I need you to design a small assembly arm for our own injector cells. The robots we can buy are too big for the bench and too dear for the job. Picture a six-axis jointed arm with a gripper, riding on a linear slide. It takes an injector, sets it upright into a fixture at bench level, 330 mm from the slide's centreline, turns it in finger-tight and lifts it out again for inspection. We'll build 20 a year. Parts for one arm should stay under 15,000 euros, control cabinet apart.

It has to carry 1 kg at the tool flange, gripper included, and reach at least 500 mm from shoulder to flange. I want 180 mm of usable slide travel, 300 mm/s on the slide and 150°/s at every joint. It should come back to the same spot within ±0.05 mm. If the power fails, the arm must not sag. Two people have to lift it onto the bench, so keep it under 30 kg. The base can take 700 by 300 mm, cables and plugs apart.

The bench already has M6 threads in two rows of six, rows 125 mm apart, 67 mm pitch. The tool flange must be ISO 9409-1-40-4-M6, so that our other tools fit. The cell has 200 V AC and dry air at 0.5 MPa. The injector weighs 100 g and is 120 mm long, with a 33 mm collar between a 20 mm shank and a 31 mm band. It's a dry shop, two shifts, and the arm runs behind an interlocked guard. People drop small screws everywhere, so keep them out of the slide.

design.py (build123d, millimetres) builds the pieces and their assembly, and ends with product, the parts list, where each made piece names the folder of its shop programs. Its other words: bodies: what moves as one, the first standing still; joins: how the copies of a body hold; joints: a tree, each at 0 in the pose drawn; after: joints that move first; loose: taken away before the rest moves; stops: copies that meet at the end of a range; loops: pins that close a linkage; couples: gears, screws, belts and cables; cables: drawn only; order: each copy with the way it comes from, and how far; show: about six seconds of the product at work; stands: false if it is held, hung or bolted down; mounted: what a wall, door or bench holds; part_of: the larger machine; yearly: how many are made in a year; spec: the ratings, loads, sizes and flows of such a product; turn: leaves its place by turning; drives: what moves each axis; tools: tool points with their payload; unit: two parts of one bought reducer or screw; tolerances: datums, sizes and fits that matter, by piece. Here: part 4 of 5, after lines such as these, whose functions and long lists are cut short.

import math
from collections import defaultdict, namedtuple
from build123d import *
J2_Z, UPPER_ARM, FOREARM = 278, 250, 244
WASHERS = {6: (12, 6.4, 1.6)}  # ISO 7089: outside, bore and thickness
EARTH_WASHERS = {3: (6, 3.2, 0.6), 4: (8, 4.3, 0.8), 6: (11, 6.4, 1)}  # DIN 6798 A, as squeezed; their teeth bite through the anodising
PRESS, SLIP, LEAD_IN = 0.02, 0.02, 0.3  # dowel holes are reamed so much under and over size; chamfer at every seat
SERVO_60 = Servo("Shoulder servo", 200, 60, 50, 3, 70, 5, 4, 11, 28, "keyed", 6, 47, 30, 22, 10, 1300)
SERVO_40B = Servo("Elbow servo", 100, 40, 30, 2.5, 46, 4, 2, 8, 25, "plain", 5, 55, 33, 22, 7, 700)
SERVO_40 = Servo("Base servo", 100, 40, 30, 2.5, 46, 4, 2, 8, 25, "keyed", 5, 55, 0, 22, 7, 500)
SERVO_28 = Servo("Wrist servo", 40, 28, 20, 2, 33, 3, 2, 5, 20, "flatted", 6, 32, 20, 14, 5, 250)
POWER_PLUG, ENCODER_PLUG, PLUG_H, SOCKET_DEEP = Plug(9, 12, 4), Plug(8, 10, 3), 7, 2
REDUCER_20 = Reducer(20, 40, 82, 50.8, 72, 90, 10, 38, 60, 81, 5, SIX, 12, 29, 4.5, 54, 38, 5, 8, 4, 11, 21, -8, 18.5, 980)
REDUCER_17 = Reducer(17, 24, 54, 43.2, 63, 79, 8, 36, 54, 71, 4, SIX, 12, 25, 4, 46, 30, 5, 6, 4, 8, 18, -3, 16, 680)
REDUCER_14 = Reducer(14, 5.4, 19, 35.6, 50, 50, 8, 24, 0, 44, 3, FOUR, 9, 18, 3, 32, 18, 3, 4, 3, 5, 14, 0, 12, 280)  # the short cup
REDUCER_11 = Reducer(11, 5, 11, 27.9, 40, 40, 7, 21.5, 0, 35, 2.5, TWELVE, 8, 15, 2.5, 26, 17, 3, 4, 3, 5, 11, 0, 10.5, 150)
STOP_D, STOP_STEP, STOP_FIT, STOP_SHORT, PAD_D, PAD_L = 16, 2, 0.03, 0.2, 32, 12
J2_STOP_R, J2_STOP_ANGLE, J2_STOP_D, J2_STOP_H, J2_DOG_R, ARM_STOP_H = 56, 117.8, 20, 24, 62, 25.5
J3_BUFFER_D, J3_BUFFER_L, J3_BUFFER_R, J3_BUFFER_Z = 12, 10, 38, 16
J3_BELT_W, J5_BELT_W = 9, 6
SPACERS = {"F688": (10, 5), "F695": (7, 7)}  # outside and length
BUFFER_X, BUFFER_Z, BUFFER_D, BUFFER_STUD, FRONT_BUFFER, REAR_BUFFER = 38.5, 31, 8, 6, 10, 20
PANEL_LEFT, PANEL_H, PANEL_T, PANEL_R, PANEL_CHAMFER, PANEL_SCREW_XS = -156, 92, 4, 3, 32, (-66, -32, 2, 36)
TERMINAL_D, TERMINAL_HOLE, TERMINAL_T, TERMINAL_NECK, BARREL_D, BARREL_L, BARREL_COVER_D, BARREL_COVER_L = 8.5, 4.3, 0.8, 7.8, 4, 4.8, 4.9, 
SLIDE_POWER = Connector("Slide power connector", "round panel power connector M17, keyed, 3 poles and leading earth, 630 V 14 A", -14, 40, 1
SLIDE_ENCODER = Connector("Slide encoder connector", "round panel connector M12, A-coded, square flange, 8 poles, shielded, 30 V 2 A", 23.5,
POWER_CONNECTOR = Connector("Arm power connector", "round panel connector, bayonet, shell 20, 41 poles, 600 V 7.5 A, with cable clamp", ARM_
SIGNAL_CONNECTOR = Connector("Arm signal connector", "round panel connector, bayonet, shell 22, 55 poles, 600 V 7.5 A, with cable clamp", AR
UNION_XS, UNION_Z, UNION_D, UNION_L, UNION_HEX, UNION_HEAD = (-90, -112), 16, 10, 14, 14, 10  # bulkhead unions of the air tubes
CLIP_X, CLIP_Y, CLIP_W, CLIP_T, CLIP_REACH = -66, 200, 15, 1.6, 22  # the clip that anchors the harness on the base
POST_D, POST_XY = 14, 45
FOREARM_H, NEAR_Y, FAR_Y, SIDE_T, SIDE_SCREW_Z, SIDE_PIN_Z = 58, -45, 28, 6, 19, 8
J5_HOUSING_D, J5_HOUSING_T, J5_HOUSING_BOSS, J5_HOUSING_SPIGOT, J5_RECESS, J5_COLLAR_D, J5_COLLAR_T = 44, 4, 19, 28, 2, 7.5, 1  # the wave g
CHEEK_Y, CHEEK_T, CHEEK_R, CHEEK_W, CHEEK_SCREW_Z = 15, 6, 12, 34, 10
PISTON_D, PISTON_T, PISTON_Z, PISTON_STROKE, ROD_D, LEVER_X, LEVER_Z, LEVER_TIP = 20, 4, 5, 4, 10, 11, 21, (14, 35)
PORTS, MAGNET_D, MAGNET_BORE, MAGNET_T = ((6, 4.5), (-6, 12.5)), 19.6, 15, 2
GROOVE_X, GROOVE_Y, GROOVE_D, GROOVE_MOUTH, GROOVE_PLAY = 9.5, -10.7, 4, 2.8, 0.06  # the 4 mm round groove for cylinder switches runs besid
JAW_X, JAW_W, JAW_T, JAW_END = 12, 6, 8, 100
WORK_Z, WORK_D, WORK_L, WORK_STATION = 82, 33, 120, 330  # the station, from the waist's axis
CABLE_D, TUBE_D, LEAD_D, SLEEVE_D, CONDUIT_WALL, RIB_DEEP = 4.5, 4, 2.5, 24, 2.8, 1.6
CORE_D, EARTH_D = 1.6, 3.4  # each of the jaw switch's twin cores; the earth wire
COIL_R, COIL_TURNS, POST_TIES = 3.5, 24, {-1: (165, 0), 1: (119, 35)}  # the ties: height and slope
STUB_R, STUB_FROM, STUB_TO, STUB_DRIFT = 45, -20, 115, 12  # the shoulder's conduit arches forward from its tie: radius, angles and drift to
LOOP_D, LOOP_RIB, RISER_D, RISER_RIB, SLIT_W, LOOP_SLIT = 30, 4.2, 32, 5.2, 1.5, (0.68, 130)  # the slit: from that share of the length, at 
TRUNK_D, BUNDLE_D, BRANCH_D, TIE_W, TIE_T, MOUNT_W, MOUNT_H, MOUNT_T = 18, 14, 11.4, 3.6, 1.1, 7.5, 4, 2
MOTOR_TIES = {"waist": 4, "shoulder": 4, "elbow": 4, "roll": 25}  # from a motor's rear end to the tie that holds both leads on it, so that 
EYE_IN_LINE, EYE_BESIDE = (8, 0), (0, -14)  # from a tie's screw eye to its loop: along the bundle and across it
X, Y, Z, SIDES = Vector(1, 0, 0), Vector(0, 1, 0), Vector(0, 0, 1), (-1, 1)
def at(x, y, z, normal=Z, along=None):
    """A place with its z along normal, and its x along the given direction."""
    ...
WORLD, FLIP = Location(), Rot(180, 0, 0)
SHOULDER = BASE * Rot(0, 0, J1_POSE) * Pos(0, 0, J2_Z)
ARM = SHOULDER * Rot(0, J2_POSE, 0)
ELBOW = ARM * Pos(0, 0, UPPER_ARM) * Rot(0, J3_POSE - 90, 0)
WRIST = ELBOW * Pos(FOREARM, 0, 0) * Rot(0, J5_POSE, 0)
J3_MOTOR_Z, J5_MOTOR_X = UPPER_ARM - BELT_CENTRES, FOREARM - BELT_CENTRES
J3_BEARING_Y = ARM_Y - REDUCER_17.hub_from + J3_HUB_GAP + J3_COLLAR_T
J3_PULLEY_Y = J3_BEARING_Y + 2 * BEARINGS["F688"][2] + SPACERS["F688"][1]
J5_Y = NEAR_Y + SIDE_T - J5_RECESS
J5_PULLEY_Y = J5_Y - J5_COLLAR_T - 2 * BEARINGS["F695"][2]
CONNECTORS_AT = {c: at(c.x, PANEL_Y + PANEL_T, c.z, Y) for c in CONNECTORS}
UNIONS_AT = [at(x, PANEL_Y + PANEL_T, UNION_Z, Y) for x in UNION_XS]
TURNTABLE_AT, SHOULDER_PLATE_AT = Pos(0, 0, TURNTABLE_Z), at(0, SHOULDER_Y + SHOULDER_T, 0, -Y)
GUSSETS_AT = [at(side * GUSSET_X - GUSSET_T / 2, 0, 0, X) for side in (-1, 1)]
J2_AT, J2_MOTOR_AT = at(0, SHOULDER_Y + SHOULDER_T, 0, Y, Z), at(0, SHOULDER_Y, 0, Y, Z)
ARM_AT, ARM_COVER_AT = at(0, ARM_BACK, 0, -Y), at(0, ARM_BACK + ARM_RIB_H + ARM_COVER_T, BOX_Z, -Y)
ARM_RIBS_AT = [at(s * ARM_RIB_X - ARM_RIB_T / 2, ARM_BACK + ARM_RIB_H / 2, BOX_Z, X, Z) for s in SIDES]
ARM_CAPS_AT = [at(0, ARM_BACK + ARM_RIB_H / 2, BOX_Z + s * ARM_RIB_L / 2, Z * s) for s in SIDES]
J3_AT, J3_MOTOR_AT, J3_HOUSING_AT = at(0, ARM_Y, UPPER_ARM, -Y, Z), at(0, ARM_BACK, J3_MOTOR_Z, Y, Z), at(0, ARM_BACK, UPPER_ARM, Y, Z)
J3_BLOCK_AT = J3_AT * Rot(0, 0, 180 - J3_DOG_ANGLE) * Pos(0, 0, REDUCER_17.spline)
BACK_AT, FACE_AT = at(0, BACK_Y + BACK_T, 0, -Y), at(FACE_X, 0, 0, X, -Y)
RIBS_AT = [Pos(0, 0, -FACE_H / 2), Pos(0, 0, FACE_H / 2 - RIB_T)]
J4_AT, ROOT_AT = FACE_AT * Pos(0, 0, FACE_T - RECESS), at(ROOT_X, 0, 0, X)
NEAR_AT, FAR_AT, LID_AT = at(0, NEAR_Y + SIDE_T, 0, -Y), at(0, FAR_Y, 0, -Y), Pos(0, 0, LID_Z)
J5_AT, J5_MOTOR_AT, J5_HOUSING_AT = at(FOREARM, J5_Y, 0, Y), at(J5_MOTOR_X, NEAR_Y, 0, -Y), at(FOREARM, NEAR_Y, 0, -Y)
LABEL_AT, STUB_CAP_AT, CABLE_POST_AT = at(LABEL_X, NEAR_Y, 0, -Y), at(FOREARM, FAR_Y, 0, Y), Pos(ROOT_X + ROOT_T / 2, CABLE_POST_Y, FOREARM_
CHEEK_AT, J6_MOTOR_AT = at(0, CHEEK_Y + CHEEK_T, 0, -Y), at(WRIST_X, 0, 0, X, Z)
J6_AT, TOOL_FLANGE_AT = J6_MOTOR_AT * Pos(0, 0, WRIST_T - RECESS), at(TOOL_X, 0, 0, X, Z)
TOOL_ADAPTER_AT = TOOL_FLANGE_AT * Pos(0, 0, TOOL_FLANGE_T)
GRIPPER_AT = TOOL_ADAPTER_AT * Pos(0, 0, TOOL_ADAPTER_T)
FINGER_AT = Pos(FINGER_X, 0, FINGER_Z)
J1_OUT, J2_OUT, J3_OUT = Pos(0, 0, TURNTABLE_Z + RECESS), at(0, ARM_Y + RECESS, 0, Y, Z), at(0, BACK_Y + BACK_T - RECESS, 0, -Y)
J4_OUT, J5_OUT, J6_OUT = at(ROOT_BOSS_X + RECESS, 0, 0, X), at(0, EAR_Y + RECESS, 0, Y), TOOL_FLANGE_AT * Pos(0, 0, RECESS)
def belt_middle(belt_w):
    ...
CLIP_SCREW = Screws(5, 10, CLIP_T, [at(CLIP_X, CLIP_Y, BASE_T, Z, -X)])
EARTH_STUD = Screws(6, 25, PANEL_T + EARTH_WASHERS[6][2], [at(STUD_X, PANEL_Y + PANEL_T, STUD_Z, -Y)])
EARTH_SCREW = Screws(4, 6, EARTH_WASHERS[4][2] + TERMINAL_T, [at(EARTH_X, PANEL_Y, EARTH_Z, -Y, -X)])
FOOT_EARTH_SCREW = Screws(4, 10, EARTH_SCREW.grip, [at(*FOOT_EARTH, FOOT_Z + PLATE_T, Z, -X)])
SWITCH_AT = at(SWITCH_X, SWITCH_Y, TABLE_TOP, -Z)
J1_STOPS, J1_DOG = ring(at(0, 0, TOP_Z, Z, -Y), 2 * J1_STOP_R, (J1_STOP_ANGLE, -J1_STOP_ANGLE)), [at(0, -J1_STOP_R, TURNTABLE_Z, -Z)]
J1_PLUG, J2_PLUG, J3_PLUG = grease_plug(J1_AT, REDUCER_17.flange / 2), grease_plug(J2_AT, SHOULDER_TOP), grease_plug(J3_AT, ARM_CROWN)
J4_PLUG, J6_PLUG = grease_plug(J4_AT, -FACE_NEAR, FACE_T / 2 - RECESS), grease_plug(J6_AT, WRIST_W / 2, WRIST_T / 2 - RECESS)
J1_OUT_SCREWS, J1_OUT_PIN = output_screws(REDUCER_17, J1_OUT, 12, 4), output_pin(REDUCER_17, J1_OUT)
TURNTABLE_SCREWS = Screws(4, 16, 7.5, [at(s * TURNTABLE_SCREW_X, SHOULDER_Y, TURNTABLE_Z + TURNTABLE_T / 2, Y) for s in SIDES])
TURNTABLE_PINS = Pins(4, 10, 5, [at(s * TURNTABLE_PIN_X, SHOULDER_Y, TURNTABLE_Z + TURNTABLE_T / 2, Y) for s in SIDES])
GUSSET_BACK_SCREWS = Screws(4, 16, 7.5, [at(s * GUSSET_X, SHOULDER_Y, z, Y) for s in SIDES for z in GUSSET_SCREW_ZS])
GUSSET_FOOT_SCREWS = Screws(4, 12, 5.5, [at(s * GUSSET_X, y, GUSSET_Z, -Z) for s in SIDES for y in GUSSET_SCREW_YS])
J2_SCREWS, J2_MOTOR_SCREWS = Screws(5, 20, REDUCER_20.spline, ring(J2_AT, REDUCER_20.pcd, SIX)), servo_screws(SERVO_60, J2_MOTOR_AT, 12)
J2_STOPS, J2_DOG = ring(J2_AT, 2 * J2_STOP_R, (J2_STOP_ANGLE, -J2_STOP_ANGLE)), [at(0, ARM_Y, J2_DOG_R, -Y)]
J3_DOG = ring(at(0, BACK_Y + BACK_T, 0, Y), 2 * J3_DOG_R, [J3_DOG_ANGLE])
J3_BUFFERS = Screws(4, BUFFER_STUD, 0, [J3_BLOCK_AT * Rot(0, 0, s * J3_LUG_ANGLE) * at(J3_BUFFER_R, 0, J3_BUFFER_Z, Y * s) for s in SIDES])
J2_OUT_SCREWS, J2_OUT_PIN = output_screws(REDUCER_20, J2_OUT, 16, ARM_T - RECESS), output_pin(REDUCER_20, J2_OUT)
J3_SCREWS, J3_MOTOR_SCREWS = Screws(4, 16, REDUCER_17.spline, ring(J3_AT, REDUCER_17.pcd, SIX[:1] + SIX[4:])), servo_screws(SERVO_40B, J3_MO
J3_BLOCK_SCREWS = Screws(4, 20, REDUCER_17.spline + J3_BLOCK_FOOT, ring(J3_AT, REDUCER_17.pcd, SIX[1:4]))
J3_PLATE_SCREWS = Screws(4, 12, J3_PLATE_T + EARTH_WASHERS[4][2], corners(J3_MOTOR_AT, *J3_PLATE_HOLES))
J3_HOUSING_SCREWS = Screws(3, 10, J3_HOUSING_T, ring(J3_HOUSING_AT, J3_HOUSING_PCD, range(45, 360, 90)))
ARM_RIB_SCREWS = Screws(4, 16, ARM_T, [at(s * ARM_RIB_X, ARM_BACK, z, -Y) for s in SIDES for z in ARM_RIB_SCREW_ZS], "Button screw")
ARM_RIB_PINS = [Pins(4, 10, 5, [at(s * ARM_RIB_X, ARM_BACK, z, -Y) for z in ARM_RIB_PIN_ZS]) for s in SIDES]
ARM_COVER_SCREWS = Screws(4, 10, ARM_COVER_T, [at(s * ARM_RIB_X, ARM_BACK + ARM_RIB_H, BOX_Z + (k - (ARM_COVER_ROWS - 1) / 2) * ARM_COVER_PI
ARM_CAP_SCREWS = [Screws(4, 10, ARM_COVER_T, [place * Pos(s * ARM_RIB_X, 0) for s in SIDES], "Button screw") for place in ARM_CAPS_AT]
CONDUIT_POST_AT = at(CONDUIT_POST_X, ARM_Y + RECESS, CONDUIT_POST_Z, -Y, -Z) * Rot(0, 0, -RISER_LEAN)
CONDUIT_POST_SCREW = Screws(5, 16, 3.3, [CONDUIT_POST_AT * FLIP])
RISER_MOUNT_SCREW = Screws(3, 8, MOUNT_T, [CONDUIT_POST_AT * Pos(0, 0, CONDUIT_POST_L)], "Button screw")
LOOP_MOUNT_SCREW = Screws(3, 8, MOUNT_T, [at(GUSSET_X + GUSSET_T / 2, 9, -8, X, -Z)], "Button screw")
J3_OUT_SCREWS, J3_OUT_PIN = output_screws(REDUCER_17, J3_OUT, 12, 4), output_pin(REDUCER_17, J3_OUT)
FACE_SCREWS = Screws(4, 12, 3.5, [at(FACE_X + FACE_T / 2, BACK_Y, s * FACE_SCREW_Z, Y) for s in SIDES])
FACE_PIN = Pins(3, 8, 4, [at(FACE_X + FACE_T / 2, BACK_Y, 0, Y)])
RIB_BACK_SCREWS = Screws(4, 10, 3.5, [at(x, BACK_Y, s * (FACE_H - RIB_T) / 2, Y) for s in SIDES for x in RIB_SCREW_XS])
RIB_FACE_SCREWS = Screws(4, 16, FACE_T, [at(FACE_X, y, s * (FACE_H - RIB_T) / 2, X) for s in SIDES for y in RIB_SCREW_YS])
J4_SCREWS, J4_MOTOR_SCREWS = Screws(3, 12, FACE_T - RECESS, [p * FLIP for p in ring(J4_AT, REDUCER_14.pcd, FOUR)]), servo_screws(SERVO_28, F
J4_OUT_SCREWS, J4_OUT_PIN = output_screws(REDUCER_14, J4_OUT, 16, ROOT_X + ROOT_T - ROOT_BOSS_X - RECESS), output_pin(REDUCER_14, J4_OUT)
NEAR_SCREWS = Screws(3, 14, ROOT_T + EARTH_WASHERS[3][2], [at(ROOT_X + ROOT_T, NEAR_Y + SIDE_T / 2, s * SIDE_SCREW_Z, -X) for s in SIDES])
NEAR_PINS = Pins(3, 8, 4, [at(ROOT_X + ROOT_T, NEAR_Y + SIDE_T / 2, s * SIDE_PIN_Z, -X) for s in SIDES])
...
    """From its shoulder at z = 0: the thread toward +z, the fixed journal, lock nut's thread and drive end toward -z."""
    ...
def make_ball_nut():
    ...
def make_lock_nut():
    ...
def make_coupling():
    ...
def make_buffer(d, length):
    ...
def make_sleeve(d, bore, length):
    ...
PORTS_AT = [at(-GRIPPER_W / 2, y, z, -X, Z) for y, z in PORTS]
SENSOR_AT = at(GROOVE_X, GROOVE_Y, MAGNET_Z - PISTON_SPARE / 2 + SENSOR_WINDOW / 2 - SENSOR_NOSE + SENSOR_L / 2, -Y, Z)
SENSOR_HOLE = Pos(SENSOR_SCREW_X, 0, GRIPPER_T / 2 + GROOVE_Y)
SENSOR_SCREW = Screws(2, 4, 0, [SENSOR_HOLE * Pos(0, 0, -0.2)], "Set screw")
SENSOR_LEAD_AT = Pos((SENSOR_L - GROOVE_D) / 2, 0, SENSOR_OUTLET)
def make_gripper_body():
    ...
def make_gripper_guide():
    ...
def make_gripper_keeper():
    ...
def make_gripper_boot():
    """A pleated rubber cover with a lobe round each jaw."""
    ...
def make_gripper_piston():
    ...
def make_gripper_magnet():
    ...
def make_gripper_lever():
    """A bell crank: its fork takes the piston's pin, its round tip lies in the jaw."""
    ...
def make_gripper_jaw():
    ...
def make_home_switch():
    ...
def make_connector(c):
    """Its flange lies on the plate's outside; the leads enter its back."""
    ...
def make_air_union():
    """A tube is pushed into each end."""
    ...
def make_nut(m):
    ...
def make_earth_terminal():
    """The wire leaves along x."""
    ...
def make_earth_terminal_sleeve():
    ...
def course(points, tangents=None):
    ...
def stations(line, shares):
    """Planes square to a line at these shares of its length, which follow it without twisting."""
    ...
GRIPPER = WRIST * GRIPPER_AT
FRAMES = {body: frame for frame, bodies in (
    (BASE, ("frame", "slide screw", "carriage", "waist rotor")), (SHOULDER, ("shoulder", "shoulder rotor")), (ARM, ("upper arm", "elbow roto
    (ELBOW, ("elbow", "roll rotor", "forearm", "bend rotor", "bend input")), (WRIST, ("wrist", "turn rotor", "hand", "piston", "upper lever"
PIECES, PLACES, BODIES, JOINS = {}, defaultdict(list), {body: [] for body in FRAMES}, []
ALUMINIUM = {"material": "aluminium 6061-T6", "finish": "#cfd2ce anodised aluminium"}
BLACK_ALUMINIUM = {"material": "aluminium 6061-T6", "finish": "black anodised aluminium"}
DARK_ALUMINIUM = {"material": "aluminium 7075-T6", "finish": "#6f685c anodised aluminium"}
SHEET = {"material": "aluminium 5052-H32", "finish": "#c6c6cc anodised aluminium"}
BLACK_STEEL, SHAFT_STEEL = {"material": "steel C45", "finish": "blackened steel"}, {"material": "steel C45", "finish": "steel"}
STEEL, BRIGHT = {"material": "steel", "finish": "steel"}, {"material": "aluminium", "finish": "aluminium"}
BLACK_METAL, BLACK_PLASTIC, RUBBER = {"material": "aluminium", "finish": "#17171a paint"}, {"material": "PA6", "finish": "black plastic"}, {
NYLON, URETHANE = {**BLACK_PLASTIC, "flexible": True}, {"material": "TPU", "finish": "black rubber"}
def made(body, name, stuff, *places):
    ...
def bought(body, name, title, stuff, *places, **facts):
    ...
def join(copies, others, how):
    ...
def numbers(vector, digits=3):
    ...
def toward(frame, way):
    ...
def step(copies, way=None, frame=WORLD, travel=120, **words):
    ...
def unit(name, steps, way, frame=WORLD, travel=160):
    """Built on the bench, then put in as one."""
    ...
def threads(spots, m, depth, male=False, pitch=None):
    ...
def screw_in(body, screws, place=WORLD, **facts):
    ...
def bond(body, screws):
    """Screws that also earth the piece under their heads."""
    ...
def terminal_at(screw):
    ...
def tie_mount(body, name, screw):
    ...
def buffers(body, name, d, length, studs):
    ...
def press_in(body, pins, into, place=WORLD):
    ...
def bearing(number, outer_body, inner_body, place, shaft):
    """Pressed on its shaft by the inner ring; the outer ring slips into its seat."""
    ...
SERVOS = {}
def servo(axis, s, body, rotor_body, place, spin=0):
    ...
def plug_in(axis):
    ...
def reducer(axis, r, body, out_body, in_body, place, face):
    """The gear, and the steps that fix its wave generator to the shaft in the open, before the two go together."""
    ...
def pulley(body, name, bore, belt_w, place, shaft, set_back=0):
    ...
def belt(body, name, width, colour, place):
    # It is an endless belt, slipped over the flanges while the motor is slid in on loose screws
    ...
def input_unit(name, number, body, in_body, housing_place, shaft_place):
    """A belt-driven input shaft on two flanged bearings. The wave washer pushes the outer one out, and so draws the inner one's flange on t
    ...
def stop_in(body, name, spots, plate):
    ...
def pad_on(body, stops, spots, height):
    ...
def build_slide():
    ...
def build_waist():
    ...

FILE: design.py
def build_shoulder():
    on, turntable, plate = "shoulder", made("shoulder", "Turntable", ALUMINIUM, TURNTABLE_AT), made("shoulder", "Shoulder plate", ALUMINIUM, SHOULDER_PLATE_AT)
    gear, wave = reducer("shoulder", REDUCER_20, on, "upper arm", "shoulder rotor", J2_AT, J2_OUT)
    return [*unit("shoulder bracket", [step(turntable), stop_in(on, "Waist stop", J1_DOG, turntable), press_in(on, J1_OUT_PIN, turntable), press_in(on, TURNTABLE_PINS, turntable),
                                       *unit("shoulder plate", [step(plate), stop_in(on, "Shoulder stop", J2_STOPS, plate)], Y, SHOULDER), screw_in(on, TURNTABLE_SCREWS),
                                       step(made(on, "Shoulder gusset", ALUMINIUM, *GUSSETS_AT), Z), screw_in(on, GUSSET_FOOT_SCREWS), screw_in(on, GUSSET_BACK_SCREWS)], Z), screw_in(on, J1_OUT_SCREWS),
            step(servo("shoulder", SERVO_60, on, "shoulder rotor", J2_MOTOR_AT), -Y, SHOULDER), screw_in(on, J2_MOTOR_SCREWS), *wave, step(gear, Y, SHOULDER), screw_in(on, J2_SCREWS),
            screw_in(on, J2_PLUG), plug_in("shoulder")]

def build_upper_arm():
    on, arm = "upper arm", made("upper arm", "Upper arm", DARK_ALUMINIUM, ARM_AT)
    ribs, caps = made(on, "Arm rib", ALUMINIUM, *ARM_RIBS_AT), made(on, "Arm end cap", SHEET, *ARM_CAPS_AT)
    block, cushions = made(on, "Elbow stop block", BLACK_STEEL, J3_BLOCK_AT), buffers(on, "Elbow", J3_BUFFER_D, J3_BUFFER_L, J3_BUFFERS)
    (gear, wave), stops = reducer("elbow", REDUCER_17, on, "elbow", "elbow input", J3_AT, J3_OUT), stop_in(on, "Arm stop", J2_DOG, arm)
    shaft, input_steps = input_unit("Elbow", "F688", on, "elbow input", J3_HOUSING_AT, at(0, J3_BEARING_Y, UPPER_ARM, Y, Z))
    motor = servo("elbow", SERVO_40B, on, "elbow rotor", J3_MOTOR_AT)
    driven, driver = (pulley(body, "Elbow pulley", SERVO_40B.shaft, J3_BELT_W, at(0, J3_PULLEY_Y, z, Y, Z), seat) for body, z, seat in (("elbow input", UPPER_ARM, shaft), ("elbow rotor", J3_MOTOR_Z, motor[-1:])))
    box = [step(arm), stops, press_in(on, J2_OUT_PIN, arm), step(made(on, "Conduit post", BLACK_ALUMINIUM, CONDUIT_POST_AT), -Y, ARM), screw_in(on, CONDUIT_POST_SCREW)]
    for side, rib, pins in zip(("rear", "front"), ribs, ARM_RIB_PINS):
        box += unit(f"{side} rib", [step([rib]), press_in(on, pins, [rib])], Y, ARM)
    box.append(screw_in(on, ARM_RIB_SCREWS))
    for cap, place, screws in zip(caps, ARM_CAPS_AT, ARM_CAP_SCREWS):
        box += [step([cap], Z, ARM * place), screw_in(on, screws)]
    return [*unit("arm box", [*box, *unit("elbow input", input_steps, Y, ARM), screw_in(on, J3_HOUSING_SCREWS), *wave, step(gear, -Y, ARM), screw_in(on, J3_SCREWS), step(block, -Y, ARM), screw_in(on, J3_BLOCK_SCREWS),
                              *[step([cushion], Z, ARM * spot, 20) for cushion, spot in zip(cushions, J3_BUFFERS.spots)], screw_in(on, J3_PLUG), pad_on(on, stops, J2_DOG, ARM_STOP_H)], Y, ARM),
            screw_in(on, J2_OUT_SCREWS), *driven,
            *unit("elbow motor", [step(made(on, "Elbow motor plate", ALUMINIUM, J3_MOTOR_AT)), step(motor, -Y, ARM), screw_in(on, J3_MOTOR_SCREWS), *driver], Y, ARM),
            *bond(on, J3_PLATE_SCREWS), belt(on, "Elbow belt", J3_BELT_W, "black", at(0, J3_PULLEY_Y + belt_middle(J3_BELT_W), J3_MOTOR_Z, Y, Z)), plug_in("elbow"),
            step(made(on, "Arm cover", SHEET, ARM_COVER_AT), Y, ARM), screw_in(on, ARM_COVER_SCREWS)]


def build_elbow():
    on, face, back = "elbow", made("elbow", "Elbow face plate", ALUMINIUM, FACE_AT), made("elbow", "Elbow back plate", ALUMINIUM, BACK_AT)
    gear, wave = reducer("roll", REDUCER_14, on, "forearm", "roll rotor", J4_AT, J4_OUT)
    return [*unit("elbow bracket", [step(face), press_in(on, FACE_PIN, face), *unit("back plate", [step(back), stop_in(on, "Elbow stop", J3_DOG, back), press_in(on, J3_OUT_PIN, back)], Y, ELBOW), screw_in(on, FACE_SCREWS),
                                    step(made(on, "Elbow gusset", ALUMINIUM, *RIBS_AT), -X, ELBOW), screw_in(on, RIB_FACE_SCREWS), screw_in(on, RIB_BACK_SCREWS)], -Y, ELBOW), screw_in(on, J3_OUT_SCREWS),
            step(servo("roll", SERVO_28, on, "roll rotor", FACE_AT), -X, ELBOW), screw_in(on, J4_MOTOR_SCREWS), *wave, step(gear, X, ELBOW), screw_in(on, J4_SCREWS),
            screw_in(on, J4_PLUG), plug_in("roll")]


def build_wrist():
    on, cheek, stub = "wrist", made("wrist", "Wrist cheek", ALUMINIUM, CHEEK_AT), made("wrist", "Stub shaft", SHAFT_STEEL, at(0, CHEEK_Y + CHEEK_T, 0, Y))
    bracket, (gear, wave) = made(on, "Wrist bracket", ALUMINIUM, WORLD), reducer("turn", REDUCER_14, on, "hand", "turn rotor", J6_AT, J6_OUT)
    join(stub, cheek, "press")
    stub_bearing = bearing("6800", "forearm", on, at(FOREARM, FAR_Y - SIDE_T, 0, Y), stub)
    return [*unit("wrist bracket", [step(bracket), press_in(on, J5_OUT_PIN, bracket)], Y, WRIST, 120), screw_in(on, J5_OUT_SCREWS), *tie_mount(on, "Wrist", WRIST_MOUNT_SCREW),
            *unit("cheek", [step(cheek), step(stub, Y, WRIST), step(stub_bearing, Y, WRIST), press_in(on, CHEEK_PIN, cheek)], -X, WRIST), screw_in(on, CHEEK_SCREWS),
            step(servo("turn", SERVO_28, on, "turn rotor", J6_MOTOR_AT), -X, WRIST), screw_in(on, J6_MOTOR_SCREWS), *wave, step(gear, X, WRIST), screw_in(on, J6_SCREWS), screw_in(on, J6_PLUG), plug_in("turn")]


def build_forearm():
    on = "forearm"
    root, near, far = made(on, "Forearm root", ALUMINIUM, ROOT_AT), made(on, "Near side", ALUMINIUM, NEAR_AT), made(on, "Far side", ALUMINIUM, FAR_AT)
    gear, wave = reducer("bend", REDUCER_11, on, "wrist", "bend input", J5_AT, J5_OUT)
    shaft, input_steps = input_unit("Bend", "F695", on, "bend input", J5_HOUSING_AT, at(FOREARM, J5_Y - J5_COLLAR_T, 0, -Y))
    wrist_steps, motor = build_wrist(), servo("bend", SERVO_28, on, "bend rotor", J5_MOTOR_AT)
    driven = pulley("bend input", "Bend input pulley", REDUCER_11.bore, J5_BELT_W, at(FOREARM, J5_PULLEY_Y, 0, -Y), shaft, SPACERS["F695"][1])
    driver = pulley("bend rotor", "Bend pulley", SERVO_28.shaft, J5_BELT_W, at(J5_MOTOR_X, J5_PULLEY_Y, 0, -Y), motor[-1:])
    return [*unit("root", [step(root), press_in(on, J4_OUT_PIN, root), press_in(on, FAR_PINS, root)], X, ELBOW), screw_in(on, J4_OUT_SCREWS),
            *unit("wrist", [step(near), press_in(on, NEAR_PINS, near), step(gear, Y, ELBOW), *unit("bend input", input_steps + wave, -Y, ELBOW), screw_in(on, J5_SCREWS), *wrist_steps], X, ELBOW), *bond(on, NEAR_SCREWS),
            step(far, path=[toward(ELBOW, Y * 15), toward(ELBOW, Z * 100)]), *bond(on, FAR_SCREWS), step(made(on, "Forearm lid", ALUMINIUM, LID_AT), Z, ELBOW), screw_in(on, LID_SCREWS),
            step(made(on, "Bearing cap", ALUMINIUM, STUB_CAP_AT), Y, ELBOW), screw_in(on, STUB_CAP_SCREWS),
            step(made(on, "Cable post", ALUMINIUM, CABLE_POST_AT), Z, ELBOW), screw_in(on, CABLE_POST_SCREWS),
            step(made(on, "Label plate", {**SHEET, "finish": "#aaa6a4 anodised aluminium"}, LABEL_AT), -Y, ELBOW), screw_in(on, LABEL_SCREWS),
            *unit("bend motor", [step(made(on, "Bend motor plate", ALUMINIUM, J5_MOTOR_AT)), step(motor, Y, ELBOW), screw_in(on, J5_MOTOR_SCREWS), plug_in("bend")], -Y, ELBOW), *bond(on, J5_PLATE_SCREWS), *driven, *driver,
            belt(on, "Bend belt", J5_BELT_W, "#8a6652", at(J5_MOTOR_X, J5_PULLEY_Y - belt_middle(J5_BELT_W), 0, -Y))]


def build_hand():
    on, title, halves = "hand", f"parallel gripper with double-acting air cylinder, bore {PISTON_D}, 0.5 MPa, ball guide and dust cover", {"upper": GRIPPER_AT, "lower": GRIPPER_AT * Rot(0, 0, 180)}
    flange, adapter = made(on, "Tool flange", ALUMINIUM, TOOL_FLANGE_AT), made(on, "Tool adapter", ALUMINIUM, TOOL_ADAPTER_AT)
    body = bought(on, "Gripper body", title, {**BRIGHT, "finish": "#b4b4b8 anodised aluminium"}, GRIPPER_AT, grams=85,
                  threads=threads(own(GRIPPER_AT, GRIPPER_SCREWS.spots), 4, 9) + threads(PORTS_AT, 5, 4.5))
    parts = body + bought(on, "Gripper guide", title, BLACK_STEEL, GRIPPER_AT, grams=70) + bought(on, "Gripper keeper", title, STEEL, GRIPPER_AT, grams=13)
    parts += bought(on, "Gripper boot", title, RUBBER, GRIPPER_AT, grams=15) + bought("piston", "Gripper piston", title, {**STEEL, "material": "stainless steel 304"}, GRIPPER_AT, grams=16)
    parts += bought("piston", "Gripper magnet", title, {"material": "NdFeB", "finish": "nickel"}, GRIPPER_AT, grams=2)
    fingers = []
    for side, place in halves.items():
        parts += bought(f"{side} lever", "Gripper lever", title, STEEL, place, grams=3) + bought(f"{side} jaw", "Gripper jaw", title, STEEL, place, grams=29, threads=threads(FINGER_SCREWS.spots, FINGER_SCREWS.m, JAW_W))
        fingers += [step(made(f"{side} jaw", "Finger", {"material": "tool steel O1", "finish": "#62687a blackened steel"}, place * FINGER_AT), X, WRIST * place, 40), screw_in(f"{side} jaw", FINGER_SCREWS, place)]
    fittings = bought(on, "Air fitting", f"miniature push-in elbow M5 for {TUBE_D} mm tube", {"material": "brass", "finish": "brass"}, *[GRIPPER_AT * p for p in PORTS_AT], grams=4, threads=threads([WORLD], 5, 3.5, True))
    switch = bought(on, "Jaw switch", "magnetic cylinder switch for a round groove, solid state, two wires, 24 V 40 mA", BLACK_PLASTIC, GRIPPER_AT * SENSOR_AT, grams=1,
                    threads=threads([SENSOR_HOLE], SENSOR_SCREW.m, GROOVE_D))
    work = bought("work", "Work", "injector, the work in the hand", {"material": "aluminium", "finish": "steel"}, GRIPPER_AT * Pos(0, 0, WORK_Z), grams=100, prop=True)
    return [*unit("tool flange", [step(flange), press_in(on, J6_OUT_PIN, flange)], X, WRIST), screw_in(on, J6_OUT_SCREWS),
            *unit("gripper", [step(parts), step(switch, -Z, GRIPPER, 40), screw_in(on, SENSOR_SCREW, GRIPPER_AT * SENSOR_AT), press_in(on, GRIPPER_PINS, body),
                              *unit("adapter", [step(adapter), press_in(on, TOOL_PIN, adapter)], -X, WRIST), screw_in(on, GRIPPER_SCREWS), step(fittings, -X, GRIPPER, 30)], X, WRIST),
            screw_in(on, TOOL_SCREWS), step(work, X, WRIST), *fingers]


# ---- The harness. A way is a list of points, each with the body that carries it.
def at_post(side):
    """Where the loop is tied to a front post."""
    z, slope = POST_TIES[side]
    return Pos(side * POST_XY, -POST_XY, z), [(Pos(side * POST_XY, -POST_XY - POST_D / 2 - MOUNT_H - LOOP_D / 2, z) * Rot(0, slope, 0) * Pos(s * 7, 0)).position for s in SIDES]


def in_mount(screws, d, eye=EYE_IN_LINE):
    return [(screws.spots[0] * Pos(eye[0] + s * 7, eye[1], MOUNT_H + d / 2)).position for s in SIDES]


def on_stub(angle):
    tie = sum(in_mount(LOOP_MOUNT_SCREW, LOOP_D), Vector()) / 2
    return tie + Vector(-STUB_DRIFT * (angle / STUB_TO) ** 3, STUB_R * (math.cos(math.radians(angle)) - 1), STUB_R * math.sin(math.radians(angle)))


LOOP = course([(-105, -83, 149), (-77, -76, 160), *at_post(-1)[1], (7, -78, 151), *at_post(1)[1], (73, -82, 100), (101, -107, 101), (127, -122, 132), (145, -99, 177), (141, -69, 201), (123, -37, 222)])
STUB = course([on_stub(angle) for angle in range(STUB_FROM, STUB_TO + 1, 15)])
RISER = course([(-63, -84, 63), (-58, -81, 84), *in_mount(RISER_MOUNT_SCREW, RISER_D, EYE_BESIDE)[::-1], (-33, -74, 147), (-25, -73, 179), (-22, -58, 213), (-19, -46, 232)])


def way(body, *points, place=WORLD):
    return [(body, (FRAMES[body] * place * Pos(p)).position) for p in points]


def inside(body, line):
    count = round(line.length / 16)
    return way(body, *[line @ (k / count) for k in range(count + 1)])


def headings(points):
    """At each point, along the circle through it and its neighbours."""
    legs = [(b - a) / (b - a).length ** 2 for (_, a), (_, b) in zip(points, points[1:])]
    return [(a + b).normalized() for a, b in zip(legs[:1] + legs, legs + legs[-1:])]


def beside(points, radius, angle, twist=0):
    """One strand of the bundle that takes this way."""
    strand, across = [], Vector(0.1, 1, 0.2)
    for k, ((body, p), heading) in enumerate(zip(points, headings(points))):
        across, turn = (across - heading * across.dot(heading)).normalized(), math.radians(angle + k * twist)
        strand.append((body, p + (across * math.cos(turn) + heading.cross(across) * math.sin(turn)) * radius))
    return strand


def to_plug(axis, k):
    """A lead's last stretch: under the motor's tie, if it has one, and into the plug's tail."""
    s, body, place, _ = SERVOS[axis]
    size, (x, y, z), outlet = (POWER_PLUG, ENCODER_PLUG)[k], sockets(s)[k].position, 1 if (axis, k) == ("roll", 1) else -1
    tail = z + outlet * (size.length / 2 + size.tail)
    straight = [MOTOR_TIES[axis] - servo_length(s) - side * outlet * TIE_W / 2 for side in SIDES] if axis in MOTOR_TIES else [tail + outlet]
    return way(body, *[(x + PLUG_H / 2, y, level) for level in (*straight, tail)], place=place)


def cable(d, finish, points):
    return {"d": d, "finish": finish, "through": [[body, numbers(p, 2), numbers(heading)] for (body, p), heading in zip(points, headings(points))]}


# From its clip the sleeve lies along the bench
CLIP_MIDDLE = (CLIP_SCREW.spots[0] * Pos(CLIP_REACH, 0, CLIP_T + SLEEVE_D / 2)).position
SLEEVE = (way("frame", CLIP_MIDDLE + Y * 20, CLIP_MIDDLE, CLIP_MIDDLE - Y * 20, (-88, 141, 15), (-108, 99, 13), (-140, 60, 13), (-162, 10, 13), (-179, -54, 13))
          + way("carriage", (-171, -101, 16), (-164, -125, 34), (-156, -135, 61), (-146, -130, 88), (-133, -100, 121)))
FLEXING = way("carriage", LOOP @ 1) + way("shoulder", (96, -45, -61), (80, -14, -55), STUB @ 0)
# The trunk and the riser's mouth keep further out from the arm's plane than the top plate's corners reach, however far the arm leans back
UNDER_MOTOR = way("shoulder", (45, -72, 13), (34, -90, 0), (12, -99, -8), (-18, -99, -8), (-44, -96, -5), (-70, -91, 9))
TO_SHOULDER = SLEEVE + inside("carriage", LOOP)
TO_ARM = TO_SHOULDER + FLEXING[1:-1] + inside("shoulder", STUB) + UNDER_MOTOR[:5]
TO_ELBOW = TO_ARM + UNDER_MOTOR[5:] + inside("upper arm", RISER)
BEHIND_ELBOW = way("elbow", (-18, -37, -17), (-33, -28, -20), (-57, -26, -38), (-74, -25, -40), (-88, -19, -29), (-93, -6, -8), (-83, 4, 17), (-56, 15, 35), (-26, 25, 39), (1, 28, 39), (15, 27, 40), (38, 16, 43))  # fixed to nothing, this loop gives the roll its slack
OVER_FOREARM = way("forearm", *in_mount(POST_MOUNT_SCREW, BUNDLE_D), (100, 16, 43), (128, 33, 35), (150, 38, 14), *in_mount(SIDE_MOUNT_SCREW, BRANCH_D))
UP_PEDESTAL = way("carriage", (-106, -82, 122), (-84, -66, 127), (-68, -54, 142), (-61, -51, 166), (-61, -51, 192), (-67, -38, 210))
AIR_LOOP = (way("carriage", (-89, -17, 207), (-123, 28, 183), (-132, 57, 168), (-117, 74, 168), (-93, 62, 188))  # it takes the waist's and the shoulder's whole range, and hangs under the upper arm's sweep
            + way("shoulder", (-72, 22, -39), (-68, -36, -8), (-73, -68, 11)))
BESIDE_RISER = way("shoulder", (-72, -108, 16)) + way("upper arm", (-76, -100, 75), (-72, -94, 96), (-65, -88, 123), (-53, -80, 158), (-42, -72, 187), (-40, -59, 208), (-39, -46, 226))
# The turn's leads cross under the forearm behind the hand's sweep, and rise beside the wrist to their tie on its ear; the tubes and the coil hang on the other side
UNDER_FOREARM = way("forearm", (157, 31, -43), (155, 11, -61), (157, -16, -67), (170, -38, -67), (192, -43, -64), (211, -39, -55), (221, -35, -36)) + way("wrist", *in_mount(WRIST_MOUNT_SCREW, 2 * CABLE_D, EYE_BESIDE))
OVER_WRIST = (((-37, -29, 7), (-42, -22, 13), (-37, -6, 20), (-22, -1, 22)), ((-44, -30, 5), (-55, -19, 7), (-55, -4, 10), (-46, 4, 15)))
INTO_FOREARM = (((120, 44, 39), (115, 58, 22), (113, 53, 6), (115, 36, 0), (118, 20, 5)), ((123, 44, 36), (123, 57, 16), (120, 51, 1)))
SPARE_TUBE = way("elbow", (-82, -24, -31), (-88, 9, -2), (-86, 52, 13), (-86, 57, 28), (-80, 48, 40), (-55, 31, 42))
UNDER_WRIST = way("forearm", (165, 45, -46), (180, 52, -71), (199, 58, -89), (218, 60, -101), (239, 60, -109)) + way("wrist", (110, 60, -91), (134, 57, -97), (155, 46, -90)) + way("hand", (-66, -28, 68), place=GRIPPER_AT)
ROLL_LOOPS = (((-22, -46, -9), (-38, -60, -7), (-57, -59, -13), (-65, -31, -12), (-43, -18, -6)),
              ((-30, -40, -17), (-40, -41, -14), (-58, -52, -4), (-57, -67, 15), (-36, -72, 27), (-6, -58, 23), (-2, -30, 10)))  # they take the elbow's whole range
SLOTS = [(2.6, 120 * k) for k in range(3)] + [(6.5, 360 * k / 7) for k in range(7)]  # of the ten leads in the conduits
ELBOW_SLOTS = [(0, 0)] + [(4.6, angle) for angle in (120, 300, 240, 0, 60, 180)]  # of the turn's and the bend's leads, the tubes and the jaw switch's lead
BRANCH_SLOTS = {slot: (3.45, angle) for slot, angle in ((0, 31), (1, 112), (4, 244), (5, 315), (6, 181))}  # of those that go on past the bend motor
SLEEVE_SLOTS = [(9.2, angle) for angle in (0, 60, 300, 270, 30, 240)]  # of the waist's leads, the tubes, the earth wire and the home switch's lead


def past_elbow(slot):
    trunk = TO_ELBOW + BEHIND_ELBOW + OVER_FOREARM
    strand = beside(trunk, *ELBOW_SLOTS[slot])[len(TO_ELBOW):]
    return strand[:-3] + beside(trunk, *BRANCH_SLOTS[slot])[-3:] if slot in BRANCH_SLOTS else strand[:-4]


def from_connector(c, radius=0, angle=0):
    return way("frame", *[(radius, 0, -PANEL_T - depth) for depth in (c.back / 2, c.back)], place=CONNECTORS_AT[c] * Rot(0, 0, angle))


def motor_leads(k):
    """The power leads (k = 0) or the encoder leads (k = 1) of the seven motors."""
    yield (from_connector(SLIDE_ENCODER) if k else from_connector(SLIDE_POWER) + way("frame", (-6, 319, 41), (6, 314, 42), (19, 307, 44), (25, 294, 44))) + to_plug("slide", k)
    for n, lead in enumerate(arm_leads(k)):
        yield from_connector((POWER_CONNECTOR, SIGNAL_CONNECTOR)[k], 6, 60 * n) + lead


def arm_leads(k):
    s = SIDES[k]
    yield beside(SLEEVE, *SLEEVE_SLOTS[k]) + way("carriage", (-104, -66 + 3 * s, 122), (-80, -38 + 4 * s, 110), (-60, 7 * s - 16, 95), (-38, 7 * s - 3, 91)) + to_plug("waist", k)
    yield (beside(TO_SHOULDER, *SLOTS[3 + k]) + way("shoulder", (92, -62, -50 + 3 * s), (72, -62, -36 + 3 * s), (54, -78, -22 + 3 * s), (35, -88, -6 + 3 * s))
           + way("shoulder", *(((20, -94, 12), (12, -86, 28)), ((20, -97, 18), (-3, -91, 31)))[k]) + to_plug("shoulder", k))
    yield (beside(TO_ARM, *SLOTS[5 + k]) + way("upper arm", (-54, -84 + 3 * s, 34), (-38, -68 + 2 * s, 55), (-15, -57, 59 + 3 * s))
           + way("upper arm", *(((7, -49, 65), (13, -50, 84), (10, -52, 104), (7, -43, 123)), ((8, -54, 68), (17, -54, 84), (8, -56, 107), (-5, -45, 123)))[k]) + to_plug("elbow", k))
    yield beside(TO_ELBOW, *SLOTS[7 + k]) + way("elbow", *ROLL_LOOPS[k]) + to_plug("roll", k)
    yield beside(TO_ELBOW, *SLOTS[9 - 7 * k]) + past_elbow(2 + k) + way("forearm", *INTO_FOREARM[k]) + to_plug("bend", k)
    yield beside(TO_ELBOW, *SLOTS[k]) + past_elbow(k) + beside(UNDER_FOREARM[::-1], CABLE_D / 2, 60 + 180 * k, twist=-12)[::-1] + way("wrist", *OVER_WRIST[k]) + to_plug("turn", k)


def air_tube(k):
    s, elbow = SIDES[k], past_elbow(4 + k)
    in_riser, y = beside(TO_ELBOW, *SLOTS[6 - k])[-len(inside("upper arm", RISER)):], PORTS[k][0]
    return (way("frame", (0, 0, 8 - UNION_L), (0, 0, -UNION_L - 8), place=UNIONS_AT[k]) + beside(SLEEVE, *SLEEVE_SLOTS[2 + k]) + beside(UP_PEDESTAL + AIR_LOOP, TUBE_D / 2, 180 * k) + in_riser + elbow[:4]
            + (SPARE_TUBE if k else elbow[4:8]) + elbow[8:] + beside(UNDER_WRIST, TUBE_D / 2, 180 * k)
            + way("hand", (-43, y / 2 - 10, 46), (-33, y - 1, 29 + 2 * s), place=GRIPPER_AT) + way("hand", (14, 0, 7), (5, 0, 7), place=GRIPPER_AT * PORTS_AT[k]))


def jaw_lead():
    """It lies beside the motors' leads as far as the riser, and is coiled where it crosses the wrist."""
    elbow, middle = past_elbow(6), course([(227, 62, -144), (259, 65, -163), (291, 65, -177), (316, 57, -179), (327, 43, -164)])
    coil = beside(way("forearm", *[middle @ (k / (6 * COIL_TURNS)) for k in range(6 * COIL_TURNS + 1)]), COIL_R, 0, twist=60)
    return (from_connector(SIGNAL_CONNECTOR, 11, 30) + beside(TO_ARM, 10.4, 25) + BESIDE_RISER + elbow[2:11] + way("elbow", (52, 28, 52)) + way("forearm", (86, 28, 56), (117, 42, 42)) + elbow[-3:] + way("forearm", (160, 47, -58), (187, 56, -99)) + coil
            + way("hand", (-56, -26, 62), (-34, -24, 42), (-14, -30, 27), (3, -30, 21), place=GRIPPER_AT) + way("hand", (0, 0, 2), (0, 0, 0), place=GRIPPER_AT * SENSOR_AT * SENSOR_LEAD_AT))


def home_lead():
    return (from_connector(SIGNAL_CONNECTOR, 0, 0) + beside(SLEEVE, *SLEEVE_SLOTS[5])
            + way("carriage", (-88, -84, 124), (-73, -62, 131), (-70, -50, 152), (-68, -53, 182), (-57, -68, 198), (-39, -86, 191), (-10, -94, 177), (16, -96, 158), (40, -99, 152),
                  (62, -86, 150), (73, -64, 128), (80, -52, 95), (84, -42, 66), (76, -32, 51)) + way("carriage", (7, 0, 13), (4, 0, 13), place=SWITCH_AT))


def to_terminal(body, screw):
    return way(body, *[(TERMINAL_NECK + x, 0, BARREL_D / 2) for x in (BARREL_COVER_L + 1, BARREL_COVER_L, BARREL_L - 1)], place=terminal_at(screw))

def earth_wire():
    """It bonds the pedestal to the base, past the balls of rails and screw."""
    return (to_terminal("frame", EARTH_SCREW)[::-1] + way("frame", (-112, 319, 31), (-103, 270, 28)) + beside(SLEEVE, *SLEEVE_SLOTS[4])
            + way("carriage", (-106, -60, 116), (-80, -28, 104), (-60, 8, 94), (-46, 25, 91)) + to_terminal("carriage", FOOT_EARTH_SCREW))


def build_harness():
    soft = {"material": "TPU", "finish": "#3c3c44 plastic", "flexible": True}
    loop, stub, riser = (bought(body, f"{name} conduit", f"corrugated conduit {d} mm, slit, {round(line.length, -1):.0f} long", soft, WORLD, grams=round(line.length / 4))
                         for body, name, d, line in (("carriage", "Loop", LOOP_D, LOOP), ("shoulder", "Shoulder", LOOP_D, STUB), ("upper arm", "Riser", RISER_D, RISER)))
    steps = [step(bought("frame", "Harness clip", f"rubber-lined P-clip DIN 3016, {SLEEVE_D} mm, {CLIP_W} wide", STEEL, *CLIP_SCREW.spots, grams=14), Z), screw_in("frame", CLIP_SCREW)]
    steps += [*tie_mount("shoulder", "Loop", LOOP_MOUNT_SCREW), *tie_mount("upper arm", "Riser", RISER_MOUNT_SCREW), *tie_mount("forearm", "Harness", POST_MOUNT_SCREW), *tie_mount("forearm", "Side", SIDE_MOUNT_SCREW)]
    join(["Loop mount-1", "Riser mount-1"], stub + riser, "tie")
    for axis, ahead in MOTOR_TIES.items():
        s, body, place, motor = SERVOS[axis]
        tie = bought(body, f"Motor tie {s.frame}", f"cable tie {TIE_W} mm with saddle", NYLON, place * Pos(0, 0, ahead - servo_length(s)), grams=1)
        join(tie, [motor.parts[-3 if ahead < s.cap else -4]], "tie")  # round the encoder's cap, or round the brake
        steps.append(step(tie, in_place="tied"))
    for side, name, post in ((-1, "Left", "Post-1"), (1, "Right", "Post-3")):
        tie = bought("carriage", f"{name} post tie", f"double cable tie {TIE_W} mm with swivel", NYLON, at_post(side)[0], grams=1)
        join(tie + tie, loop + [post], "tie")
        steps.append(step(tie, in_place="tied"))
    steps += [step(conduit, in_place="opened") for conduit in (loop, stub, riser)]
    for body, name, line, conduit, head, shares in (("carriage", "Loop", LOOP, loop, 0, (0.74, 0.8, 0.87, 0.96)), ("upper arm", "Riser", RISER, riser, 90, (0.18, 0.48, 0.72))):
        ties = bought(body, f"{name} tie", f"cable tie {TIE_W} mm", NYLON, *[plane.location * Rot(0, 0, head) * Rot(0, 90, 0) for plane in stations(line, shares)], grams=0.6)
        join(ties, conduit, "tie")
        steps.append(step(ties, in_place="tied"))
    for name, points, marks in (("Shoulder", UNDER_MOTOR, (1, 3, 4)), ("Harness", BEHIND_ELBOW, (6, 8, 10)), ("Lead", UNDER_FOREARM, (4,)),
                                ("Tube", UP_PEDESTAL + AIR_LOOP, (5,)), ("Tube", SPARE_TUBE, (4,)), ("Tube", UNDER_WRIST, (4, 6, 8))):
        for k in marks:
            (body, p), heading = points[k], headings(points)[k]
            steps.append(step(bought(body, f"{name} tie", f"cable tie {TIE_W} mm", NYLON, FRAMES[body].inverse() * at(*p, Z - heading * heading.Z, heading), grams=0.4), in_place="tied"))
    return steps


def harness():
    return ([cable(CABLE_D, "black rubber", lead) for k in range(2) for lead in motor_leads(k)] + [cable(TUBE_D, "#3a8fc0 plastic", air_tube(k)) for k in range(2)]
            + [cable(CORE_D, "#1c2430 plastic", beside(jaw_lead(), CORE_D / 2, 180 * k)) for k in range(2)] + [cable(LEAD_D, "#1c2430 plastic", home_lead()), cable(EARTH_D, "#9ab82a plastic", earth_wire())]
            + [cable(SLEEVE_D, "#1c281e plastic", SLEEVE), cable(SLEEVE_D, "#3c3c44 plastic", FLEXING)])  # the harness's sleeve, and the length of conduit that follows the waist, which is drawn without its ribs


ORDER = [*build_slide(), *build_waist(), *build_shoulder(), *build_upper_arm(), *build_elbow(), *build_forearm(), *build_hand(), *build_harness()]


def placed(name, piece):
    return [place * piece for place in PLACES[name]]


if __name__ == "__main__":
    assembly = Compound(children=[
        *placed("Base plate", make_base_plate()),  # Base plate
        *placed("Slide body", make_slide_body()),  # Slide body
        *placed("Slide table", make_slide_table()),  # Slide table
        *placed("Fixed block", make_fixed_block()),  # Fixed block
        *placed("Front block", make_front_block()),  # Front block
        *placed("Bearing retainer", make_bearing_retainer()),  # Bearing retainer
        *placed("Front cap", make_front_cap()),  # Front cap
        *placed("Motor block", make_motor_block()),  # Motor block
        *placed("Motor cap", make_motor_cap()),  # Motor cap
        *placed("Connector plate", make_connector_plate()),  # Connector plate
        *placed("Slide cover", make_slide_cover()),  # Slide cover
        *placed("Carriage plate", make_carriage_plate()),  # Carriage plate
        *placed("Foot plate", make_foot_plate()),  # Foot plate
        *placed("Post", make_post()),  # Post
        *placed("Top plate", make_top_plate()),  # Top plate
        *placed("Waist motor flange", make_waist_motor_flange()),  # Waist motor flange
        *placed("Waist stop", make_waist_stop()),  # Waist stop
        *placed("Turntable", make_turntable()),  # Turntable
        *placed("Shoulder plate", make_shoulder_plate()),  # Shoulder plate
        *placed("Shoulder gusset", make_shoulder_gusset()),  # Shoulder gusset
        *placed("Shoulder stop", make_shoulder_stop()),  # Shoulder stop
        *placed("Upper arm", make_upper_arm()),  # Upper arm
        *placed("Arm stop", make_arm_stop()),  # Arm stop
        *placed("Conduit post", make_conduit_post()),  # Conduit post
        *placed("Elbow input housing", make_elbow_input_housing()),  # Elbow input housing
        *placed("Elbow input shaft", make_elbow_input_shaft()),  # Elbow input shaft
        *placed("Elbow motor plate", make_elbow_motor_plate()),  # Elbow motor plate
        *placed("Arm rib", make_arm_rib()),  # Arm rib
        *placed("Arm cover", make_arm_cover()),  # Arm cover
        *placed("Arm end cap", make_arm_end_cap()),  # Arm end cap
        *placed("Elbow stop block", make_elbow_stop_block()),  # Elbow stop block
        *placed("Elbow face plate", make_elbow_face_plate()),  # Elbow face plate
        *placed("Elbow back plate", make_elbow_back_plate()),  # Elbow back plate
        *placed("Elbow stop", make_elbow_stop()),  # Elbow stop
        *placed("Elbow gusset", make_elbow_gusset()),  # Elbow gusset
        *placed("Forearm root", make_forearm_root()),  # Forearm root
        *placed("Near side", make_near_side()),  # Near side
        *placed("Far side", make_far_side()),  # Far side
        *placed("Bend input housing", make_bend_input_housing()),  # Bend input housing
        *placed("Bend input shaft", make_bend_input_shaft()),  # Bend input shaft
        *placed("Wrist cheek", make_wrist_cheek()),  # Wrist cheek
        *placed("Stub shaft", make_stub_shaft()),  # Stub shaft
        *placed("Wrist bracket", make_wrist_bracket()),  # Wrist bracket
        *placed("Bearing cap", make_bearing_cap()),  # Bearing cap
        *placed("Forearm lid", make_forearm_lid()),  # Forearm lid
        *placed("Cable post", make_cable_post()),  # Cable post
        *placed("Label plate", make_label_plate()),  # Label plate
        *placed("Bend motor plate", make_bend_motor_plate()),  # Bend motor plate
        *placed("Tool flange", make_tool_flange()),  # Tool flange
        *placed("Finger", make_finger()),  # Finger
        *placed("Tool adapter", make_tool_adapter()),  # Tool adapter
        *placed("Rail", make_rail()),  # Rail
        *placed("Rail block", make_rail_block()),  # Rail block
        *placed("Ball screw", make_ball_screw()),  # Ball screw
        *placed("Ball nut", make_ball_nut()),  # Ball nut
        *placed("Lock nut", make_lock_nut()),  # Lock nut
        *placed("Front buffer", make_buffer(BUFFER_D, FRONT_BUFFER)),  # Front buffer
        *placed("Rear buffer", make_buffer(BUFFER_D, REAR_BUFFER)),  # Rear buffer
        *placed("Elbow buffer", make_buffer(J3_BUFFER_D, J3_BUFFER_L)),  # Elbow buffer
        *placed("Bearing 7000 outer ring", make_bearing_ring("7000", outer=True)),  # Bearing 7000 outer ring
        *placed("Bearing 7000 inner ring", make_bearing_ring("7000", outer=False)),  # Bearing 7000 inner ring
        *placed("Bearing 608 outer ring", make_bearing_ring("608", outer=True)),  # Bearing 608 outer ring
        *placed("Bearing 608 inner ring", make_bearing_ring("608", outer=False)),  # Bearing 608 inner ring
        *placed("Coupling", make_coupling()),  # Coupling
        *placed("Slide power connector", make_connector(SLIDE_POWER)),  # Slide power connector
        *placed("Slide encoder connector", make_connector(SLIDE_ENCODER)),  # Slide encoder connector
        *placed("Arm power connector", make_connector(POWER_CONNECTOR)),  # Arm power connector
        *placed("Arm signal connector", make_connector(SIGNAL_CONNECTOR)),  # Arm signal connector
        *placed("Air union", make_air_union()),  # Air union
        *placed("Union nut", make_nut(UNION_D)),  # Union nut
        *placed("Earth stud nut", make_nut(EARTH_STUD.m)),  # Earth stud nut
        *placed("Earth washer M3", make_sleeve(*EARTH_WASHERS[3])),  # Earth washer M3
        *placed("Earth washer M4", make_sleeve(*EARTH_WASHERS[4])),  # Earth washer M4
        *placed("Earth washer M6", make_sleeve(*EARTH_WASHERS[6])),  # Earth washer M6
        *placed("Earth terminal", make_earth_terminal()),  # Earth terminal
        *placed("Earth terminal sleeve", make_earth_terminal_sleeve()),  # Earth terminal sleeve
        *placed("Base servo flange", make_servo_flange(SERVO_40)),  # Base servo flange
        *placed("Base servo stator", make_servo_stator(SERVO_40)),  # Base servo stator
        *placed("Base servo winding", make_servo_winding(SERVO_40)),  # Base servo winding
        *placed("Base servo bearing", make_servo_bearing(SERVO_40)),  # Base servo bearing
        *placed("Base servo cap", make_servo_cap(SERVO_40)),  # Base servo cap
        *placed("Base servo encoder board", make_servo_encoder_board(SERVO_40)),  # Base servo encoder board
        *placed("Base servo rotor", make_servo_rotor(SERVO_40)),  # Base servo rotor
        *placed("Power plug", make_servo_plug(POWER_PLUG, power_nose)),  # Power plug
        *placed("Encoder plug", make_servo_plug(ENCODER_PLUG, encoder_nose)),  # Encoder plug
        *placed("Roll encoder plug", make_servo_plug(ENCODER_PLUG, encoder_nose, outlet=1)),  # Roll encoder plug
        *placed("Washer M6", make_sleeve(*WASHERS[6])),  # Washer M6
        *placed("Home switch", make_home_switch()),  # Home switch
        *placed("Size 17 spline", make_circular_spline(REDUCER_17)),  # Size 17 spline
        *placed("Size 17 housing", make_bearing_housing(REDUCER_17)),  # Size 17 housing
        *placed("Size 17 rollers", make_crossed_rollers(REDUCER_17)),  # Size 17 rollers
        *placed("Size 17 lip seal", make_lip_seal(REDUCER_17)),  # Size 17 lip seal
        *placed("Size 17 O-ring", make_reducer_o_ring(REDUCER_17)),  # Size 17 O-ring
        *placed("Size 17 output", make_reducer_output(REDUCER_17)),  # Size 17 output
        *placed("Size 17 flexspline", make_flexspline(REDUCER_17)),  # Size 17 flexspline
        *placed("Size 17 wave generator", make_wave_generator(REDUCER_17)),  # Size 17 wave generator
        *placed("Stop pad", make_sleeve(PAD_D, STOP_D + 2 * SLIP, PAD_L)),  # Stop pad
        *placed("Size 20 spline", make_circular_spline(REDUCER_20)),  # Size 20 spline
        *placed("Size 20 housing", make_bearing_housing(REDUCER_20)),  # Size 20 housing
        *placed("Size 20 rollers", make_crossed_rollers(REDUCER_20)),  # Size 20 rollers
        *placed("Size 20 lip seal", make_lip_seal(REDUCER_20)),  # Size 20 lip seal
        *placed("Size 20 O-ring", make_reducer_o_ring(REDUCER_20)),  # Size 20 O-ring
        *placed("Size 20 output", make_reducer_output(REDUCER_20)),  # Size 20 output
        *placed("Size 20 flexspline", make_flexspline(REDUCER_20)),  # Size 20 flexspline
        *placed("Size 20 wave generator", make_wave_generator(REDUCER_20)),  # Size 20 wave generator
        *placed("Shoulder servo flange", make_servo_flange(SERVO_60)),  # Shoulder servo flange
        *placed("Shoulder servo stator", make_servo_stator(SERVO_60)),  # Shoulder servo stator
        *placed("Shoulder servo winding", make_servo_winding(SERVO_60)),  # Shoulder servo winding
        *placed("Shoulder servo bearing", make_servo_bearing(SERVO_60)),  # Shoulder servo bearing
        *placed("Shoulder servo brake", make_servo_brake(SERVO_60)),  # Shoulder servo brake
        *placed("Shoulder servo cap", make_servo_cap(SERVO_60)),  # Shoulder servo cap
        *placed("Shoulder servo encoder board", make_servo_encoder_board(SERVO_60)),  # Shoulder servo encoder board
        *placed("Shoulder servo rotor", make_servo_rotor(SERVO_60)),  # Shoulder servo rotor
        *placed("Elbow bearing spacer", make_bearing_spacer("F688")),  # Elbow bearing spacer
        *placed("Elbow wave washer", make_wave_washer("F688")),  # Elbow wave washer
        *placed("Bearing F688 outer ring", make_bearing_ring("F688", outer=True)),  # Bearing F688 outer ring
        *placed("Bearing F688 inner ring", make_bearing_ring("F688", outer=False)),  # Bearing F688 inner ring
        *placed("Elbow pulley", make_pulley(SERVO_40B.shaft, J3_BELT_W)),  # Elbow pulley
        *placed("Elbow pulley bush", make_pulley_bush(SERVO_40B.shaft, J3_BELT_W)),  # Elbow pulley bush
        *placed("Elbow servo flange", make_servo_flange(SERVO_40B)),  # Elbow servo flange
        *placed("Elbow servo stator", make_servo_stator(SERVO_40B)),  # Elbow servo stator
        *placed("Elbow servo winding", make_servo_winding(SERVO_40B)),  # Elbow servo winding
        *placed("Elbow servo bearing", make_servo_bearing(SERVO_40B)),  # Elbow servo bearing
        *placed("Elbow servo brake", make_servo_brake(SERVO_40B)),  # Elbow servo brake
        *placed("Elbow servo cap", make_servo_cap(SERVO_40B)),  # Elbow servo cap
        *placed("Elbow servo encoder board", make_servo_encoder_board(SERVO_40B)),  # Elbow servo encoder board
        *placed("Elbow servo rotor", make_servo_rotor(SERVO_40B)),  # Elbow servo rotor
        *placed("Elbow belt", make_belt(J3_BELT_W)),  # Elbow belt
        *placed("Size 14 spline", make_circular_spline(REDUCER_14)),  # Size 14 spline
        *placed("Size 14 housing", make_bearing_housing(REDUCER_14)),  # Size 14 housing
        *placed("Size 14 rollers", make_crossed_rollers(REDUCER_14)),  # Size 14 rollers
        *placed("Size 14 lip seal", make_lip_seal(REDUCER_14)),  # Size 14 lip seal
        *placed("Size 14 output", make_reducer_output(REDUCER_14)),  # Size 14 output
        *placed("Size 14 flexspline", make_flexspline(REDUCER_14)),  # Size 14 flexspline
        *placed("Size 14 wave generator", make_wave_generator(REDUCER_14)),  # Size 14 wave generator
        *placed("Wrist servo flange", make_servo_flange(SERVO_28)),  # Wrist servo flange
        *placed("Wrist servo stator", make_servo_stator(SERVO_28)),  # Wrist servo stator
        *placed("Wrist servo winding", make_servo_winding(SERVO_28)),  # Wrist servo winding
        *placed("Wrist servo bearing", make_servo_bearing(SERVO_28)),  # Wrist servo bearing
        *placed("Wrist servo brake", make_servo_brake(SERVO_28)),  # Wrist servo brake
        *placed("Wrist servo cap", make_servo_cap(SERVO_28)),  # Wrist servo cap
        *placed("Wrist servo encoder board", make_servo_encoder_board(SERVO_28)),  # Wrist servo encoder board
        *placed("Wrist servo rotor", make_servo_rotor(SERVO_28)),  # Wrist servo rotor
        *placed("Size 11 spline", make_circular_spline(REDUCER_11)),  # Size 11 spline
        *placed("Size 11 housing", make_bearing_housing(REDUCER_11)),  # Size 11 housing
        *placed("Size 11 rollers", make_crossed_rollers(REDUCER_11)),  # Size 11 rollers
        *placed("Size 11 lip seal", make_lip_seal(REDUCER_11)),  # Size 11 lip seal
        *placed("Size 11 output", make_reducer_output(REDUCER_11)),  # Size 11 output
        *placed("Size 11 flexspline", make_flexspline(REDUCER_11)),  # Size 11 flexspline
        *placed("Size 11 wave generator", make_wave_generator(REDUCER_11)),  # Size 11 wave generator
        *placed("Bearing F695 outer ring", make_bearing_ring("F695", outer=True)),  # Bearing F695 outer ring
        *placed("Bearing F695 inner ring", make_bearing_ring("F695", outer=False)),  # Bearing F695 inner ring
        *placed("Bend bearing spacer", make_bearing_spacer("F695")),  # Bend bearing spacer
        *placed("Bend wave washer", make_wave_washer("F695")),  # Bend wave washer
        *placed("Bend input pulley", make_pulley(REDUCER_11.bore, J5_BELT_W, SPACERS["F695"][1])),  # Bend input pulley
        *placed("Bend input pulley bush", make_pulley_bush(REDUCER_11.bore, J5_BELT_W)),  # Bend input pulley bush
        *placed("Bend pulley", make_pulley(SERVO_28.shaft, J5_BELT_W)),  # Bend pulley
        *placed("Bend pulley bush", make_pulley_bush(SERVO_28.shaft, J5_BELT_W)),  # Bend pulley bush
        *placed("Bearing 6800 outer ring", make_bearing_ring("6800", outer=True)),  # Bearing 6800 outer ring
        *placed("Bearing 6800 inner ring", make_bearing_ring("6800", outer=False)),  # Bearing 6800 inner ring
        *placed("Bend belt", make_belt(J5_BELT_W)),  # Bend belt
        *placed("Gripper body", make_gripper_body()),  # Gripper body
        *placed("Gripper guide", make_gripper_guide()),  # Gripper guide
        *placed("Gripper keeper", make_gripper_keeper()),  # Gripper keeper
        *placed("Gripper boot", make_gripper_boot()),  # Gripper boot
        *placed("Gripper piston", make_gripper_piston()),  # Gripper piston
        *placed("Gripper magnet", make_gripper_magnet()),  # Gripper magnet
        *placed("Gripper lever", make_gripper_lever()),  # Gripper lever
        *placed("Gripper jaw", make_gripper_jaw()),  # Gripper jaw
